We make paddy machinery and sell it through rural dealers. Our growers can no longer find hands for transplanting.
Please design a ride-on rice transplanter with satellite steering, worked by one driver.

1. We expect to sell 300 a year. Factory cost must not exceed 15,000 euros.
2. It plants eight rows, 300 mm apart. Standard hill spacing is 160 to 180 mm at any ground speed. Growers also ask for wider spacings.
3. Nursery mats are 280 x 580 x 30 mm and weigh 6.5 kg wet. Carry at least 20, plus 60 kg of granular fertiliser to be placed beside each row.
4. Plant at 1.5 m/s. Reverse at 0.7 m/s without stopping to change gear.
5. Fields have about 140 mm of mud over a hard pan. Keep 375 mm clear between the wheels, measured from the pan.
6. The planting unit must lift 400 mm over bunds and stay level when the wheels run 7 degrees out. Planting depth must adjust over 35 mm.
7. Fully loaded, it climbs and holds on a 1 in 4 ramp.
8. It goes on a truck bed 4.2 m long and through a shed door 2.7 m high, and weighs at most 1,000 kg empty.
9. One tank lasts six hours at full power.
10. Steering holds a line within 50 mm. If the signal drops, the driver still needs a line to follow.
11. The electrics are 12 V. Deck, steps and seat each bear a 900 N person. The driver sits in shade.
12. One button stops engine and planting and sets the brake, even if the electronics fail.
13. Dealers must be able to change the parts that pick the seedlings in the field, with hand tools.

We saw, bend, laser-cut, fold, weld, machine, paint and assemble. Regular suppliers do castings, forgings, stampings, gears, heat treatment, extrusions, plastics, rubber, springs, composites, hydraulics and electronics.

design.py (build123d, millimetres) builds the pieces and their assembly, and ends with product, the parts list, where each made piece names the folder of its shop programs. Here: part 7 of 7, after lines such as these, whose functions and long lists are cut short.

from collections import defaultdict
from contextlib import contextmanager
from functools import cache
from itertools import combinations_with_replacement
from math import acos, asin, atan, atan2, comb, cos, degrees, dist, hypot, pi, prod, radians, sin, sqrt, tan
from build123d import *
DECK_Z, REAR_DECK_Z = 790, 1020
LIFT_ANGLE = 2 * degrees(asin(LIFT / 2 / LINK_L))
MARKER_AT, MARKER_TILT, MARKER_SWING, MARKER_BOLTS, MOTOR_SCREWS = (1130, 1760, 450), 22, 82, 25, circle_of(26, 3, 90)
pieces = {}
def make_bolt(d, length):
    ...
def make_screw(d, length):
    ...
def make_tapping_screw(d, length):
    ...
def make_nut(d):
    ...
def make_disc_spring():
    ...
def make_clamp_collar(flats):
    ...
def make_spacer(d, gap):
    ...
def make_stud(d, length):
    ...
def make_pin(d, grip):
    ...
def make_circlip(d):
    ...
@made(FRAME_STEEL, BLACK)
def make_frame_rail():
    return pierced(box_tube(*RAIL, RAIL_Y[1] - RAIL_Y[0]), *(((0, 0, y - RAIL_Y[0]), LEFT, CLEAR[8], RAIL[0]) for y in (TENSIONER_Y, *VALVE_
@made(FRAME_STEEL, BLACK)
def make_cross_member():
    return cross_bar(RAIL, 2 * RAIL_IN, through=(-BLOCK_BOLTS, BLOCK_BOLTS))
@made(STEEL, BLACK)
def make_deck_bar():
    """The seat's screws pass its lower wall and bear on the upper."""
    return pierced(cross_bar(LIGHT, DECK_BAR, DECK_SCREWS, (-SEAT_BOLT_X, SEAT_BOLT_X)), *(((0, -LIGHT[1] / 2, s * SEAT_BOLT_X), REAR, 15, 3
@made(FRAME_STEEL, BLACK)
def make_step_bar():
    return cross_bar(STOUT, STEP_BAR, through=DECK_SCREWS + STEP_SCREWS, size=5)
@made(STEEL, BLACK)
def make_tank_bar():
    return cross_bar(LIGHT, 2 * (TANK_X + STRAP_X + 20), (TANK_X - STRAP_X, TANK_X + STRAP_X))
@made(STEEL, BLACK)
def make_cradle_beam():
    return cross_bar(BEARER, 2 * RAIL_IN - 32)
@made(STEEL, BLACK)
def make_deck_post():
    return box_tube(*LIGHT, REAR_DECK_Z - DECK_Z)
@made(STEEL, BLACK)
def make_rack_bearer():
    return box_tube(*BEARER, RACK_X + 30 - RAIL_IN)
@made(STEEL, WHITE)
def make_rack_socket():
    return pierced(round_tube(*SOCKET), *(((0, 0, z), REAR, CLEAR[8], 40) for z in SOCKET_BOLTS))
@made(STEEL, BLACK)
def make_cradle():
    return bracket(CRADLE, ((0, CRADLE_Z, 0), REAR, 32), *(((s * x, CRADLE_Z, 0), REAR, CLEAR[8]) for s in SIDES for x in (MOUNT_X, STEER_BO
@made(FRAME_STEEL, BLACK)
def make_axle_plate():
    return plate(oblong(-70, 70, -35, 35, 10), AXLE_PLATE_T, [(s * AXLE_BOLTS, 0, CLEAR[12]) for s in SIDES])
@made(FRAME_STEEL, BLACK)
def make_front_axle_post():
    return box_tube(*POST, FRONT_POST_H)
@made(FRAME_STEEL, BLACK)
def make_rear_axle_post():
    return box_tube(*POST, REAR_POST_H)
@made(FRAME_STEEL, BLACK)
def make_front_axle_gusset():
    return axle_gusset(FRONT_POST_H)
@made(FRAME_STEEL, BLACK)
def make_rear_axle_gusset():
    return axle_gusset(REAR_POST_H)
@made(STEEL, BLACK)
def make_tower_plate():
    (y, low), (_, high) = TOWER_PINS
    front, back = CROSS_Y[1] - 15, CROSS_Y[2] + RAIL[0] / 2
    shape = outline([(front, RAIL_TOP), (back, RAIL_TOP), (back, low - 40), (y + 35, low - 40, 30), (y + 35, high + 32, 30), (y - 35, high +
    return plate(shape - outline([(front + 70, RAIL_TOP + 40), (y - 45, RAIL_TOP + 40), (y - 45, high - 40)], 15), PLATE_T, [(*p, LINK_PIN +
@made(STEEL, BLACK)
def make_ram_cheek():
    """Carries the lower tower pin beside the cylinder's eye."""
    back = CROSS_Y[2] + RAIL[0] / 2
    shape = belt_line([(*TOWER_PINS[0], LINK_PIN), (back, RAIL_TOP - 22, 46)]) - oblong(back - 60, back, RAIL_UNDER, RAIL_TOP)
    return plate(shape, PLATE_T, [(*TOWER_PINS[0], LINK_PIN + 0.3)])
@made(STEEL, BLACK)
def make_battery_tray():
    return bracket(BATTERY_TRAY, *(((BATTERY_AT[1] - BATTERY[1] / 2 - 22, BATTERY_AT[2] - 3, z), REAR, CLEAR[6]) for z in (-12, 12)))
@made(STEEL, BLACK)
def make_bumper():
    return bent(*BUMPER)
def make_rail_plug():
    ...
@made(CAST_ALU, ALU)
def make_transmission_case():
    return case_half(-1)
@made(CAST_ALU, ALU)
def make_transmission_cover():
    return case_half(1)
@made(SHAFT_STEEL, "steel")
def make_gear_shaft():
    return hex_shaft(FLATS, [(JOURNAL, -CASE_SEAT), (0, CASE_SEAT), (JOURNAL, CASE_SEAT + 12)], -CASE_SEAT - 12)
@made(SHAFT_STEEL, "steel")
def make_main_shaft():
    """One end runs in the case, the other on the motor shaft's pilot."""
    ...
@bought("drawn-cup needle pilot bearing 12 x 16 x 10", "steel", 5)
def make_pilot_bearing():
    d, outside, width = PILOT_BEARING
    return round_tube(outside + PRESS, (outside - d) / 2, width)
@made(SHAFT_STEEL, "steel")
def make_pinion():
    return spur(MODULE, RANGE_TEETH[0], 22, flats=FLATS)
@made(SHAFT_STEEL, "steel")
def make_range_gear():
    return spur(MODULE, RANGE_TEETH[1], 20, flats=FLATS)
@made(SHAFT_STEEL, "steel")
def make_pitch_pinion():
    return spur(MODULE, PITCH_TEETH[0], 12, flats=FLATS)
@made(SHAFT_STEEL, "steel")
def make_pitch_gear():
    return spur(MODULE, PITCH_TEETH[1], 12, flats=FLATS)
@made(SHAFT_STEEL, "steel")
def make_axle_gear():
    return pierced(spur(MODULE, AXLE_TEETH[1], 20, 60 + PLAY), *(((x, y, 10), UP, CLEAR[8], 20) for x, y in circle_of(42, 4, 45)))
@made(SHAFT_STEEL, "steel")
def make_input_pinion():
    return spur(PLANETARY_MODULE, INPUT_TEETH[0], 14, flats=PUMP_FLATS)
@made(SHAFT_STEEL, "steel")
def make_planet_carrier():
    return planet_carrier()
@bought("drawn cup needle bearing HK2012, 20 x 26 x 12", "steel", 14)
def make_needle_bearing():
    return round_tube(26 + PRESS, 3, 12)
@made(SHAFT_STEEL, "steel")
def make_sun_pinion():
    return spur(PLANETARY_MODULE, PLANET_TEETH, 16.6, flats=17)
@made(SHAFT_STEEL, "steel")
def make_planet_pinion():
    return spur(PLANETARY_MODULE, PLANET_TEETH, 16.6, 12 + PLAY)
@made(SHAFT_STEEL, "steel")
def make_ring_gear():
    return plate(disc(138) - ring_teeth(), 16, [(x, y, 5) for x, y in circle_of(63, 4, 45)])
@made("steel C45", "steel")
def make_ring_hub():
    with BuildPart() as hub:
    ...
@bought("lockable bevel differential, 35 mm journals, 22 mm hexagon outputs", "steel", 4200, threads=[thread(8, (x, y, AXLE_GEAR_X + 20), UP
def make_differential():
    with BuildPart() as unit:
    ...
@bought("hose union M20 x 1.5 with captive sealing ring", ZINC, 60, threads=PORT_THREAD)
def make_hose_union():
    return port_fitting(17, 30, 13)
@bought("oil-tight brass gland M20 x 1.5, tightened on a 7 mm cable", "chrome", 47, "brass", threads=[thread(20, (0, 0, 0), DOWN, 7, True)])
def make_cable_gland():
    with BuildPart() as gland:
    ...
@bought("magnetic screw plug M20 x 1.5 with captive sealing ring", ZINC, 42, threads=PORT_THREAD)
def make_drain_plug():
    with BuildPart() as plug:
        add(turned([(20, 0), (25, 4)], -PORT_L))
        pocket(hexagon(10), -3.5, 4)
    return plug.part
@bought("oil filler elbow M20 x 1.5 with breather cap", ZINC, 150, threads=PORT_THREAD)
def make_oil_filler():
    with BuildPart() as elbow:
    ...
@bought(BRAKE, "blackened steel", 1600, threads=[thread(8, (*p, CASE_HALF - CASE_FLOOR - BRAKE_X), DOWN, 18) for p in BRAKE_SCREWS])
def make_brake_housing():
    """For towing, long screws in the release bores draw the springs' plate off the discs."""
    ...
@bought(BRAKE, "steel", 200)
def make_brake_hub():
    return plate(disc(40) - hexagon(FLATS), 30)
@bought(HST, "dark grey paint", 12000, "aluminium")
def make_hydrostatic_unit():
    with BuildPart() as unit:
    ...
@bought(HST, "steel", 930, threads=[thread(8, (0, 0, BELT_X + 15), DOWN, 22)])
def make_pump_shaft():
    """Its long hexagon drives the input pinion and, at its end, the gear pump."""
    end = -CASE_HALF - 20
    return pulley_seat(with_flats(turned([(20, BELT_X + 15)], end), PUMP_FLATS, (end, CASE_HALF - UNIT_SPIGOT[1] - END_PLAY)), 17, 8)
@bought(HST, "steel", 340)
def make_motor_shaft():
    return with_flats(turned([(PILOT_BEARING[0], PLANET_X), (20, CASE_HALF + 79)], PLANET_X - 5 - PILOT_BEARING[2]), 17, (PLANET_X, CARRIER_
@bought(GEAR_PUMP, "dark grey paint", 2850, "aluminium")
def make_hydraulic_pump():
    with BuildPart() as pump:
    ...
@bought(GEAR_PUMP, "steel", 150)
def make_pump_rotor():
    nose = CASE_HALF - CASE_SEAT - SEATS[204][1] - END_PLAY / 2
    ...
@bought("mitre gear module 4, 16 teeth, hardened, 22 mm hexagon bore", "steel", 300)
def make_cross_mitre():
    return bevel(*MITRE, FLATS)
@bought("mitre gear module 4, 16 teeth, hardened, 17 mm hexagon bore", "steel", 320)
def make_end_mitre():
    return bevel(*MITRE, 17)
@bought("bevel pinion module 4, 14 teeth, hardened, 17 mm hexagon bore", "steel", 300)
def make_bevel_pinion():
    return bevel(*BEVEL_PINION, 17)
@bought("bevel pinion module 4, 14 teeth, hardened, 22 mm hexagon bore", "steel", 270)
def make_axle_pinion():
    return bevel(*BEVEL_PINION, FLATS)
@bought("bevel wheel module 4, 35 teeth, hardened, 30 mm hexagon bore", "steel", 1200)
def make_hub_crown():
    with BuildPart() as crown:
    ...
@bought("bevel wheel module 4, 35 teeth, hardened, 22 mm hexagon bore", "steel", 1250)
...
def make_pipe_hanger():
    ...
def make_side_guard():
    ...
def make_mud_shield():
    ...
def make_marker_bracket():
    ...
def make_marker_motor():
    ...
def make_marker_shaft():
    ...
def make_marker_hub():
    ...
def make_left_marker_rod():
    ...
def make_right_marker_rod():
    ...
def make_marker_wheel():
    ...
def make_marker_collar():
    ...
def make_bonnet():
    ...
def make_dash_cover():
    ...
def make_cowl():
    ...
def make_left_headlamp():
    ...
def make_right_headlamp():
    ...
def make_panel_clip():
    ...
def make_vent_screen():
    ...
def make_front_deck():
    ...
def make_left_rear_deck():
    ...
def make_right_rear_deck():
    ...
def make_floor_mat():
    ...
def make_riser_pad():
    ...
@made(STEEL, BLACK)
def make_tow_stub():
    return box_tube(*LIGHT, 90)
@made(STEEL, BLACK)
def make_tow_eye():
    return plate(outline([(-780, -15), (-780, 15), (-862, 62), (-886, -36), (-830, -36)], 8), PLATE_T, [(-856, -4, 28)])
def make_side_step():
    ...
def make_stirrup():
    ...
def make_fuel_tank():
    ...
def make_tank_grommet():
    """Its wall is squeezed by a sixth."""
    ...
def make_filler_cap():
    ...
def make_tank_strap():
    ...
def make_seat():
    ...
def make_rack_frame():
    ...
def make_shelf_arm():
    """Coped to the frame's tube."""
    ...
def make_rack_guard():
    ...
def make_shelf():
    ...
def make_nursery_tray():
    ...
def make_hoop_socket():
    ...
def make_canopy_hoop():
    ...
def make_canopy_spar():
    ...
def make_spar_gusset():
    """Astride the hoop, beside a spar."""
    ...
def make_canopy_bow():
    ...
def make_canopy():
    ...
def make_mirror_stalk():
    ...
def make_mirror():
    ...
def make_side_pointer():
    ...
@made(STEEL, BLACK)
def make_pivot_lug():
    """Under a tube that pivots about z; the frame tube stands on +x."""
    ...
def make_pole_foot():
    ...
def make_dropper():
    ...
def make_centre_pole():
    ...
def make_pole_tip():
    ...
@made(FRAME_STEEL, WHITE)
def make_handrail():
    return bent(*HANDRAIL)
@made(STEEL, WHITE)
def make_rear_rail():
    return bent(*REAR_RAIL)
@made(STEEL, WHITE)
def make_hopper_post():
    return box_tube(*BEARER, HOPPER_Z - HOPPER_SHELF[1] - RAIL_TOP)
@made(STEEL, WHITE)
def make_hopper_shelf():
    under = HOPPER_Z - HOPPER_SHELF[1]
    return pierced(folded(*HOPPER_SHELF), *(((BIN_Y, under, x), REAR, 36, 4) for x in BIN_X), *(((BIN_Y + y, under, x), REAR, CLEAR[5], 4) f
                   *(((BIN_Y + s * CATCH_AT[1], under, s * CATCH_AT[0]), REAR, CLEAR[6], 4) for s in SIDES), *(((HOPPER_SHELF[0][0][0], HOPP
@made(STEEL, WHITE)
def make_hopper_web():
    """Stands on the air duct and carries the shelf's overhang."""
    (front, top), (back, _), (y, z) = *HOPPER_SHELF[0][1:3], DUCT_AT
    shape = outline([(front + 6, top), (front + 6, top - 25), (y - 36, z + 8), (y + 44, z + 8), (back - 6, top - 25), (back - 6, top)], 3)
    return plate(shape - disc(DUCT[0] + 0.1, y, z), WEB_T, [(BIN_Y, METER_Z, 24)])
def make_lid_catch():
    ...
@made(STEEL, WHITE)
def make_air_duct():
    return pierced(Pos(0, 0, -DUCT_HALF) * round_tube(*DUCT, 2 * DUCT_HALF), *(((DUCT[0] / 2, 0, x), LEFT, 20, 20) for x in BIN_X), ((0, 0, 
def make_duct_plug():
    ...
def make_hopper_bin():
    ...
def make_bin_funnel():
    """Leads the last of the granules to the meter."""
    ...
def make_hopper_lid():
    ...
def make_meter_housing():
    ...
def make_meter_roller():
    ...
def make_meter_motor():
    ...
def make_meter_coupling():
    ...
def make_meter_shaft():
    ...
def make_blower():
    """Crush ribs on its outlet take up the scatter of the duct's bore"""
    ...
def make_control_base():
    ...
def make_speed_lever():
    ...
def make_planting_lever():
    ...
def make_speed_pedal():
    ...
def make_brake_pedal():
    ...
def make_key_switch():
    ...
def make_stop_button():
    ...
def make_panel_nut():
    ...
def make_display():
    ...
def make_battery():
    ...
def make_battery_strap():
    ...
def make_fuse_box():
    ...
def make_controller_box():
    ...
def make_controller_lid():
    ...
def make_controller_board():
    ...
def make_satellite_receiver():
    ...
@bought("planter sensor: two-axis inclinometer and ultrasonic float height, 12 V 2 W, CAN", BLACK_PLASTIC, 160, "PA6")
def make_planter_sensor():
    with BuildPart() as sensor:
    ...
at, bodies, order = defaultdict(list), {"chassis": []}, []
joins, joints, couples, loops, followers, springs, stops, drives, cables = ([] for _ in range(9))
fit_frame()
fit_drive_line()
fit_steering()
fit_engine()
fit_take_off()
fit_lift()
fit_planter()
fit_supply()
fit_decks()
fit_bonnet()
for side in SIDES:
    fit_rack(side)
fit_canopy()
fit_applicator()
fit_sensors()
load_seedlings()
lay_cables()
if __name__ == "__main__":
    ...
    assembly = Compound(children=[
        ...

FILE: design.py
        *[place * make_tapping_screw(4.8, 13) for place in at["Tapping screw 4.8x13"]],  # Tapping screw 4.8x13
        *[place * make_input_case() for place in at["Input case"]],  # Input case
        *[place * make_input_chain() for place in at["Input chain"]],  # Input chain
        *[place * make_spacer(25, 57) for place in at["Spacer 25x57"]],  # Spacer 25x57
        *[place * make_input_lid() for place in at["Input lid"]],  # Input lid
        *[place * make_gate_rail() for place in at["Gate rail"]],  # Gate rail
        *[place * make_gate_bracket() for place in at["Gate bracket"]],  # Gate bracket
        *[place * make_bolt(6, 60) for place in at["Bolt M6x60"]],  # Bolt M6x60
        *[place * make_nut(6) for place in at["Nut M6"]],  # Nut M6
        *[place * make_slide_liner() for place in at["Slide liner"]],  # Slide liner
        *[place * make_tapping_screw(4.8, 9.5) for place in at["Tapping screw 4.8x9.5"]],  # Tapping screw 4.8x9.5
        *[place * make_hose_rail() for place in at["Hose rail"]],  # Hose rail
        *[place * make_furrow_opener() for place in at["Furrow opener"]],  # Furrow opener
        *[place * make_hose_arm() for place in at["Hose arm"]],  # Hose arm
        *[place * make_bolt(8, 80) for place in at["Bolt M8x80"]],  # Bolt M8x80
        *[place * make_centre_plate() for place in at["Centre plate"]],  # Centre plate
        *[place * make_ram_boss() for place in at["Ram boss"]],  # Ram boss
        *[place * make_bolt(10, 90) for place in at["Bolt M10x90"]],  # Bolt M10x90
        *[place * make_nut(10) for place in at["Nut M10"]],  # Nut M10
        *[place * make_roll_spindle() for place in at["Roll spindle"]],  # Roll spindle
        *[place * make_input_shaft() for place in at["Input shaft"]],  # Input shaft
        *[place * make_bolt(8, 35) for place in at["Bolt M8x35"]],  # Bolt M8x35
        *[place * make_line_shaft() for place in at["Line shaft"]],  # Line shaft
        *[place * make_clamp_collar(17) for place in at["Clamp collar 17"]],  # Clamp collar 17
        *[place * make_feed_shaft() for place in at["Feed shaft"]],  # Feed shaft
        *[place * make_feed_cam() for place in at["Feed cam"]],  # Feed cam
        *[place * make_shuttle_screw() for place in at["Shuttle screw"]],  # Shuttle screw
        *[place * make_shuttle_nut() for place in at["Shuttle nut"]],  # Shuttle nut
        *[place * make_post_foot() for place in at["Post foot"]],  # Post foot
        *[place * make_post_cheek() for place in at["Post cheek"]],  # Post cheek
        *[place * make_platform_post() for place in at["Platform post"]],  # Platform post
        *[place * make_post_bush() for place in at["Post bush"]],  # Post bush
        *[place * make_slide_rail() for place in at["Slide rail"]],  # Slide rail
        *[place * make_top_rail() for place in at["Top rail"]],  # Top rail
        *[place * make_lane() for place in at["Lane"]],  # Lane
        *[place * make_lane_extension() for place in at["Lane extension"]],  # Lane extension
        *[place * make_screw(5, 10) for place in at["Screw M5x10"]],  # Screw M5x10
        *[place * make_divider() for place in at["Divider"]],  # Divider
        *[place * make_platform_rib() for place in at["Platform rib"]],  # Platform rib
        *[place * make_roller_journal() for place in at["Roller journal"]],  # Roller journal
        *[place * make_roller_bush() for place in at["Roller bush"]],  # Roller bush
        *[place * make_clamp_collar(14) for place in at["Clamp collar 14"]],  # Clamp collar 14
        *[place * make_feed_drum() for place in at["Feed drum"]],  # Feed drum
        *[place * make_feed_belt() for place in at["Feed belt"]],  # Feed belt
        *[place * make_feed_clutch() for place in at["Feed clutch"]],  # Feed clutch
        *[place * make_feed_lever() for place in at["Feed lever"]],  # Feed lever
        *[place * make_stud(6, 26) for place in at["Stud 6x26"]],  # Stud 6x26
        *[place * make_roller_shaft() for place in at["Roller shaft"]],  # Roller shaft
        *[place * make_spring_plate() for place in at["Spring plate"]],  # Spring plate
        *[place * make_bolt(6, 20) for place in at["Bolt M6x20"]],  # Bolt M6x20
        *[place * make_bolt(6, 40) for place in at["Bolt M6x40"]],  # Bolt M6x40
        *[place * make_feed_spring() for place in at["Feed spring"]],  # Feed spring
        *[place * make_seedling_mat() for place in at["Seedling mat"]],  # Seedling mat
        *[place * make_retainer_bar() for place in at["Retainer bar"]],  # Retainer bar
        *[place * make_retainer_wire() for place in at["Retainer wire"]],  # Retainer wire
        *[place * make_retainer_stay() for place in at["Retainer stay"]],  # Retainer stay
        *[place * make_screw(5, 50) for place in at["Screw M5x50"]],  # Screw M5x50
        *[place * make_screw(5, 60) for place in at["Screw M5x60"]],  # Screw M5x60
        *[place * make_nut(5) for place in at["Nut M5"]],  # Nut M5
        *[place * make_shuttle_fork() for place in at["Shuttle fork"]],  # Shuttle fork
        *[place * make_yoke_tube() for place in at["Yoke tube"]],  # Yoke tube
        *[place * make_yoke_lug() for place in at["Yoke lug"]],  # Yoke lug
        *[place * make_slide_shoe() for place in at["Slide shoe"]],  # Slide shoe
        *[place * make_shoe_plate() for place in at["Shoe plate"]],  # Shoe plate
        *[place * make_side_guard() for place in at["Side guard"]],  # Side guard
        *[place * make_mud_shield() for place in at["Mud shield"]],  # Mud shield
        *[place * make_marker_bracket() for place in at["Marker bracket"]],  # Marker bracket
        *[place * make_marker_motor() for place in at["Marker motor"]],  # Marker motor
        *[place * make_marker_shaft() for place in at["Marker shaft"]],  # Marker shaft
        *[place * make_marker_hub() for place in at["Marker hub"]],  # Marker hub
        *[place * make_right_marker_rod() for place in at["Right marker rod"]],  # Right marker rod
        *[place * make_marker_collar() for place in at["Marker collar"]],  # Marker collar
        *[place * make_marker_wheel() for place in at["Marker wheel"]],  # Marker wheel
        *[place * make_left_marker_rod() for place in at["Left marker rod"]],  # Left marker rod
        *[place * make_float_pipe() for place in at["Float pipe"]],  # Float pipe
        *[place * make_pipe_hanger() for place in at["Pipe hanger"]],  # Pipe hanger
        *[place * make_depth_lever() for place in at["Depth lever"]],  # Depth lever
        *[place * make_float_arm() for place in at["Float arm"]],  # Float arm
        *[place * make_float() for place in at["Float"]],  # Float
        *[place * make_rivet_nut() for place in at["Rivet nut"]],  # Rivet nut
        *[place * make_float_lug() for place in at["Float lug"]],  # Float lug
        *[place * make_nose_lug() for place in at["Nose lug"]],  # Nose lug
        *[place * make_pin(10, 9.7) for place in at["Pin 10x9.7"]],  # Pin 10x9.7
        *[place * make_circlip(10) for place in at["Circlip 10"]],  # Circlip 10
        *[place * make_float_guide() for place in at["Float guide"]],  # Float guide
        *[place * make_nose_bush() for place in at["Nose bush"]],  # Nose bush
        *[place * make_nose_washer() for place in at["Nose washer"]],  # Nose washer
        *[place * make_roll_barrel() for place in at["Roll barrel"]],  # Roll barrel
        *[place * make_roll_rod() for place in at["Roll rod"]],  # Roll rod
        *[place * make_pin(12, 32.4) for place in at["Pin 12x32.4"]],  # Pin 12x32.4
        *[place * make_circlip(12) for place in at["Circlip 12"]],  # Circlip 12
        *[place * make_pin(12, 53.2) for place in at["Pin 12x53.2"]],  # Pin 12x53.2
        *[place * make_fuse_box() for place in at["Fuse box"]],  # Fuse box
        *[place * make_battery() for place in at["Battery"]],  # Battery
        *[place * make_battery_strap() for place in at["Battery strap"]],  # Battery strap
        *[place * make_controller_box() for place in at["Controller box"]],  # Controller box
        *[place * make_controller_board() for place in at["Controller board"]],  # Controller board
        *[place * make_screw(3, 8) for place in at["Screw M3x8"]],  # Screw M3x8
        *[place * make_controller_lid() for place in at["Controller lid"]],  # Controller lid
        *[place * make_rail_plug() for place in at["Rail plug"]],  # Rail plug
        *[place * make_fuel_tank() for place in at["Fuel tank"]],  # Fuel tank
        *[place * make_tank_grommet() for place in at["Tank grommet"]],  # Tank grommet
        *[place * make_filler_cap() for place in at["Filler cap"]],  # Filler cap
        *[place * make_tank_strap() for place in at["Tank strap"]],  # Tank strap
        *[place * make_front_deck() for place in at["Front deck"]],  # Front deck
        *[place * make_panel_clip() for place in at["Panel clip"]],  # Panel clip
        *[place * make_vent_screen() for place in at["Vent screen"]],  # Vent screen
        *[place * make_right_rear_deck() for place in at["Right rear deck"]],  # Right rear deck
        *[place * make_left_rear_deck() for place in at["Left rear deck"]],  # Left rear deck
        *[place * make_floor_mat() for place in at["Floor mat"]],  # Floor mat
        *[place * make_riser_pad() for place in at["Riser pad"]],  # Riser pad
        *[place * make_side_step() for place in at["Side step"]],  # Side step
        *[place * make_stirrup() for place in at["Stirrup"]],  # Stirrup
        *[place * make_seat() for place in at["Seat"]],  # Seat
        *[place * make_dash_cover() for place in at["Dash cover"]],  # Dash cover
        *[place * make_key_switch() for place in at["Key switch"]],  # Key switch
        *[place * make_panel_nut() for place in at["Panel nut"]],  # Panel nut
        *[place * make_stop_button() for place in at["Stop button"]],  # Stop button
        *[place * make_display() for place in at["Display"]],  # Display
        *[place * make_control_base() for place in at["Control base"]],  # Control base
        *[place * make_planting_lever() for place in at["Planting lever"]],  # Planting lever
        *[place * make_speed_lever() for place in at["Speed lever"]],  # Speed lever
        *[place * make_bonnet() for place in at["Bonnet"]],  # Bonnet
        *[place * make_cowl() for place in at["Cowl"]],  # Cowl
        *[place * make_tapping_screw(4.8, 16) for place in at["Tapping screw 4.8x16"]],  # Tapping screw 4.8x16
        *[place * make_right_headlamp() for place in at["Right headlamp"]],  # Right headlamp
        *[place * make_left_headlamp() for place in at["Left headlamp"]],  # Left headlamp
        *[place * make_steering_wheel() for place in at["Steering wheel"]],  # Steering wheel
        *[place * make_pole_foot() for place in at["Pole foot"]],  # Pole foot
        *[place * make_centre_pole() for place in at["Centre pole"]],  # Centre pole
        *[place * make_pole_tip() for place in at["Pole tip"]],  # Pole tip
        *[place * make_disc_spring() for place in at["Disc spring"]],  # Disc spring
        *[place * make_rack_frame() for place in at["Rack frame"]],  # Rack frame
        *[place * make_hoop_socket() for place in at["Hoop socket"]],  # Hoop socket
        *[place * make_shelf_arm() for place in at["Shelf arm"]],  # Shelf arm
        *[place * make_mirror_stalk() for place in at["Mirror stalk"]],  # Mirror stalk
        *[place * make_mirror() for place in at["Mirror"]],  # Mirror
        *[place * make_shelf() for place in at["Shelf"]],  # Shelf
        *[place * make_rack_guard() for place in at["Rack guard"]],  # Rack guard
        *[place * make_side_pointer() for place in at["Side pointer"]],  # Side pointer
        *[place * make_dropper() for place in at["Dropper"]],  # Dropper
        *[place * make_canopy_hoop() for place in at["Canopy hoop"]],  # Canopy hoop
        *[place * make_canopy_spar() for place in at["Canopy spar"]],  # Canopy spar
        *[place * make_spar_gusset() for place in at["Spar gusset"]],  # Spar gusset
        *[place * make_canopy_bow() for place in at["Canopy bow"]],  # Canopy bow
        *[place * make_canopy() for place in at["Canopy"]],  # Canopy
        *[place * make_duct_plug() for place in at["Duct plug"]],  # Duct plug
        *[place * make_blower() for place in at["Blower"]],  # Blower
        *[place * make_meter_housing() for place in at["Meter housing"]],  # Meter housing
        *[place * make_meter_roller() for place in at["Meter roller"]],  # Meter roller
        *[place * make_hopper_bin() for place in at["Hopper bin"]],  # Hopper bin
        *[place * make_bin_funnel() for place in at["Bin funnel"]],  # Bin funnel
        *[place * make_meter_shaft() for place in at["Meter shaft"]],  # Meter shaft
        *[place * make_meter_motor() for place in at["Meter motor"]],  # Meter motor
        *[place * make_meter_coupling() for place in at["Meter coupling"]],  # Meter coupling
        *[place * make_hopper_lid() for place in at["Hopper lid"]],  # Hopper lid
        *[place * make_lid_catch() for place in at["Lid catch"]],  # Lid catch
        *[place * make_speed_pedal() for place in at["Speed pedal"]],  # Speed pedal
        *[place * make_brake_pedal() for place in at["Brake pedal"]],  # Brake pedal
        *[place * make_satellite_receiver() for place in at["Satellite receiver"]],  # Satellite receiver
        *[place * make_nursery_tray() for place in at["Nursery tray"]],  # Nursery tray
    ])

    product = {
        "name": "Eight-row ride-on rice transplanter with satellite steering",
        "yearly": 300,

        "pieces": pieces,
        "bodies": bodies,
        "joins": joins,
        "joints": joints,
        "stops": stops,
        "loops": loops,
        "couples": couples,
        "followers": followers,
        "springs": springs,
        "drives": [
            # For all four wheels together: 46 N m (55 at most) and 3200 rpm through 96.5 to 1, less 15 % loss
            {"joint": "left rear wheel", "by": ["Engine-1", "Crankshaft-1"], "rated": 3770, "peak": 4500, "speed": 199, "brake": True},
            {"joint": "steering", "by": ["Steering unit-1", "Pitman shaft-1"], "rated": 240, "peak": 240, "speed": 25},  # 18 N m through 15 to 1, less 11 % loss
            {"joint": "lift", "by": ["Lift barrel-1", "Lift rod-1"], "rated": 3000, "peak": 3380, "speed": 20, "brake": True},  # 17.6 kN at the relief valve's 140 bar, on an arm of 192 or more
            {"joint": "tilt", "by": ["Roll barrel-1", "Roll rod-1"], "rated": 400, "peak": 450, "speed": 10, "brake": True},
            *drives,
        ],
        "tools": [{"on": "Gate rail-1", "at": list(slope(0, 580, 20).position), "payload_kg": 104}],  # sixteen wet mats
        "rolls": {"along": [0, -1, 0], "wheels": [["right rear wheel", "Rear tyre-1"], ["left rear wheel", "Rear tyre-2"]], "driven_by": "left rear wheel"},  # the front wheels follow through their gears
        "carries": [{"on": ["Seat-1"], "newtons": 900}, {"on": ["Stirrup-2"], "newtons": 900}, {"on": ["Shelf-3"], "newtons": 70}],
        # Supply: 12 V from the 45 Ah battery and the 55 A alternator; the starter has its own 9 mm cable, and the frame, with a strap to the engine, is the return.
        # Behind the 125 A main fuse, the key switches a 10 A logic rail (J1.1 of the board with its 3.3 V regulator, display, receiver, controls, planter sensor) and the lamps (4 A).
        # The stop button's two contacts break the coils of two 120 A drive relays in series, one each. At each start the monitor in their box looks for voltage behind the first relay
        # while both are open, and behind the second while only the first is closed. If it finds any, a contact is welded, and it locks both coils off.
        # The two relays feed, at their peaks, the steering servo (30 A), swash-plate servo and bypass valve (6.5 A), blower (13 A), marker and meter
        # motors (9 A each), planting clutch (2.3 A), one side clutch (3.3 A), the brake's release coil (3.8 A), the run solenoid (1 A) and J1.3 of the board, the only supply of the valve and
        # relay coils (3 A): 90 A if all peak at once, about 40 in planting. So the button stops the engine, shuts the valves, frees the claws and sets the brake, whatever the processor does.
        # The wire from its second contact to the coil is also read at J3 of the board, as is the seat's switch.
        # Steering servo: own driver, 7 mm cable from the fuse box. Swash-plate servo, display, levers and pedals: CAN, on the front loom. Starter and run solenoids: 5 mm cable from the fuse box.
        # Valve coils: low-side switches Q1 to Q4. Run, brake and planting relays: Q5 to Q7. Side clutches' relays: Q8 and Q9, by the steering unit's angle.
        # The brake pedal opens the bypass valve, and meters the brake: Q6 pulses the solid-state relay, and the torque rises as the coil's current falls. The valve also stays open while the starter turns.
        # Brake, clutches, marker and meter motors (own CAN drivers), blower, seat switch and planter sensor: on the rear loom, which an 8 mm cable feeds from the fuse box.
        "cables": cables,
        "order": order,
        "show": [
            {"move": {"left rear wheel": 204, "fertiliser meters": 540, "lift": 0, "tilt": 0}, "seconds": 3, "steady": True},
            {"move": {"lift": LIFT_ANGLE, "right marker": MARKER_SWING}, "seconds": 1.2},
            {"move": {"steering": 30, "tilt": 6}, "seconds": 1},
            {"move": {"steering": 0, "tilt": 0, "lift": 0, "left marker": MARKER_SWING}, "seconds": 1.3},
        ],
        "spec": {"size": [None, 3630, 2380], "grams": 886000, "volts": 12, "loads": [{"on": "Front deck-1", "newtons": 900, "way": [0, 0, -1], "at": [100, 55, DECK_Z]}]},
    }
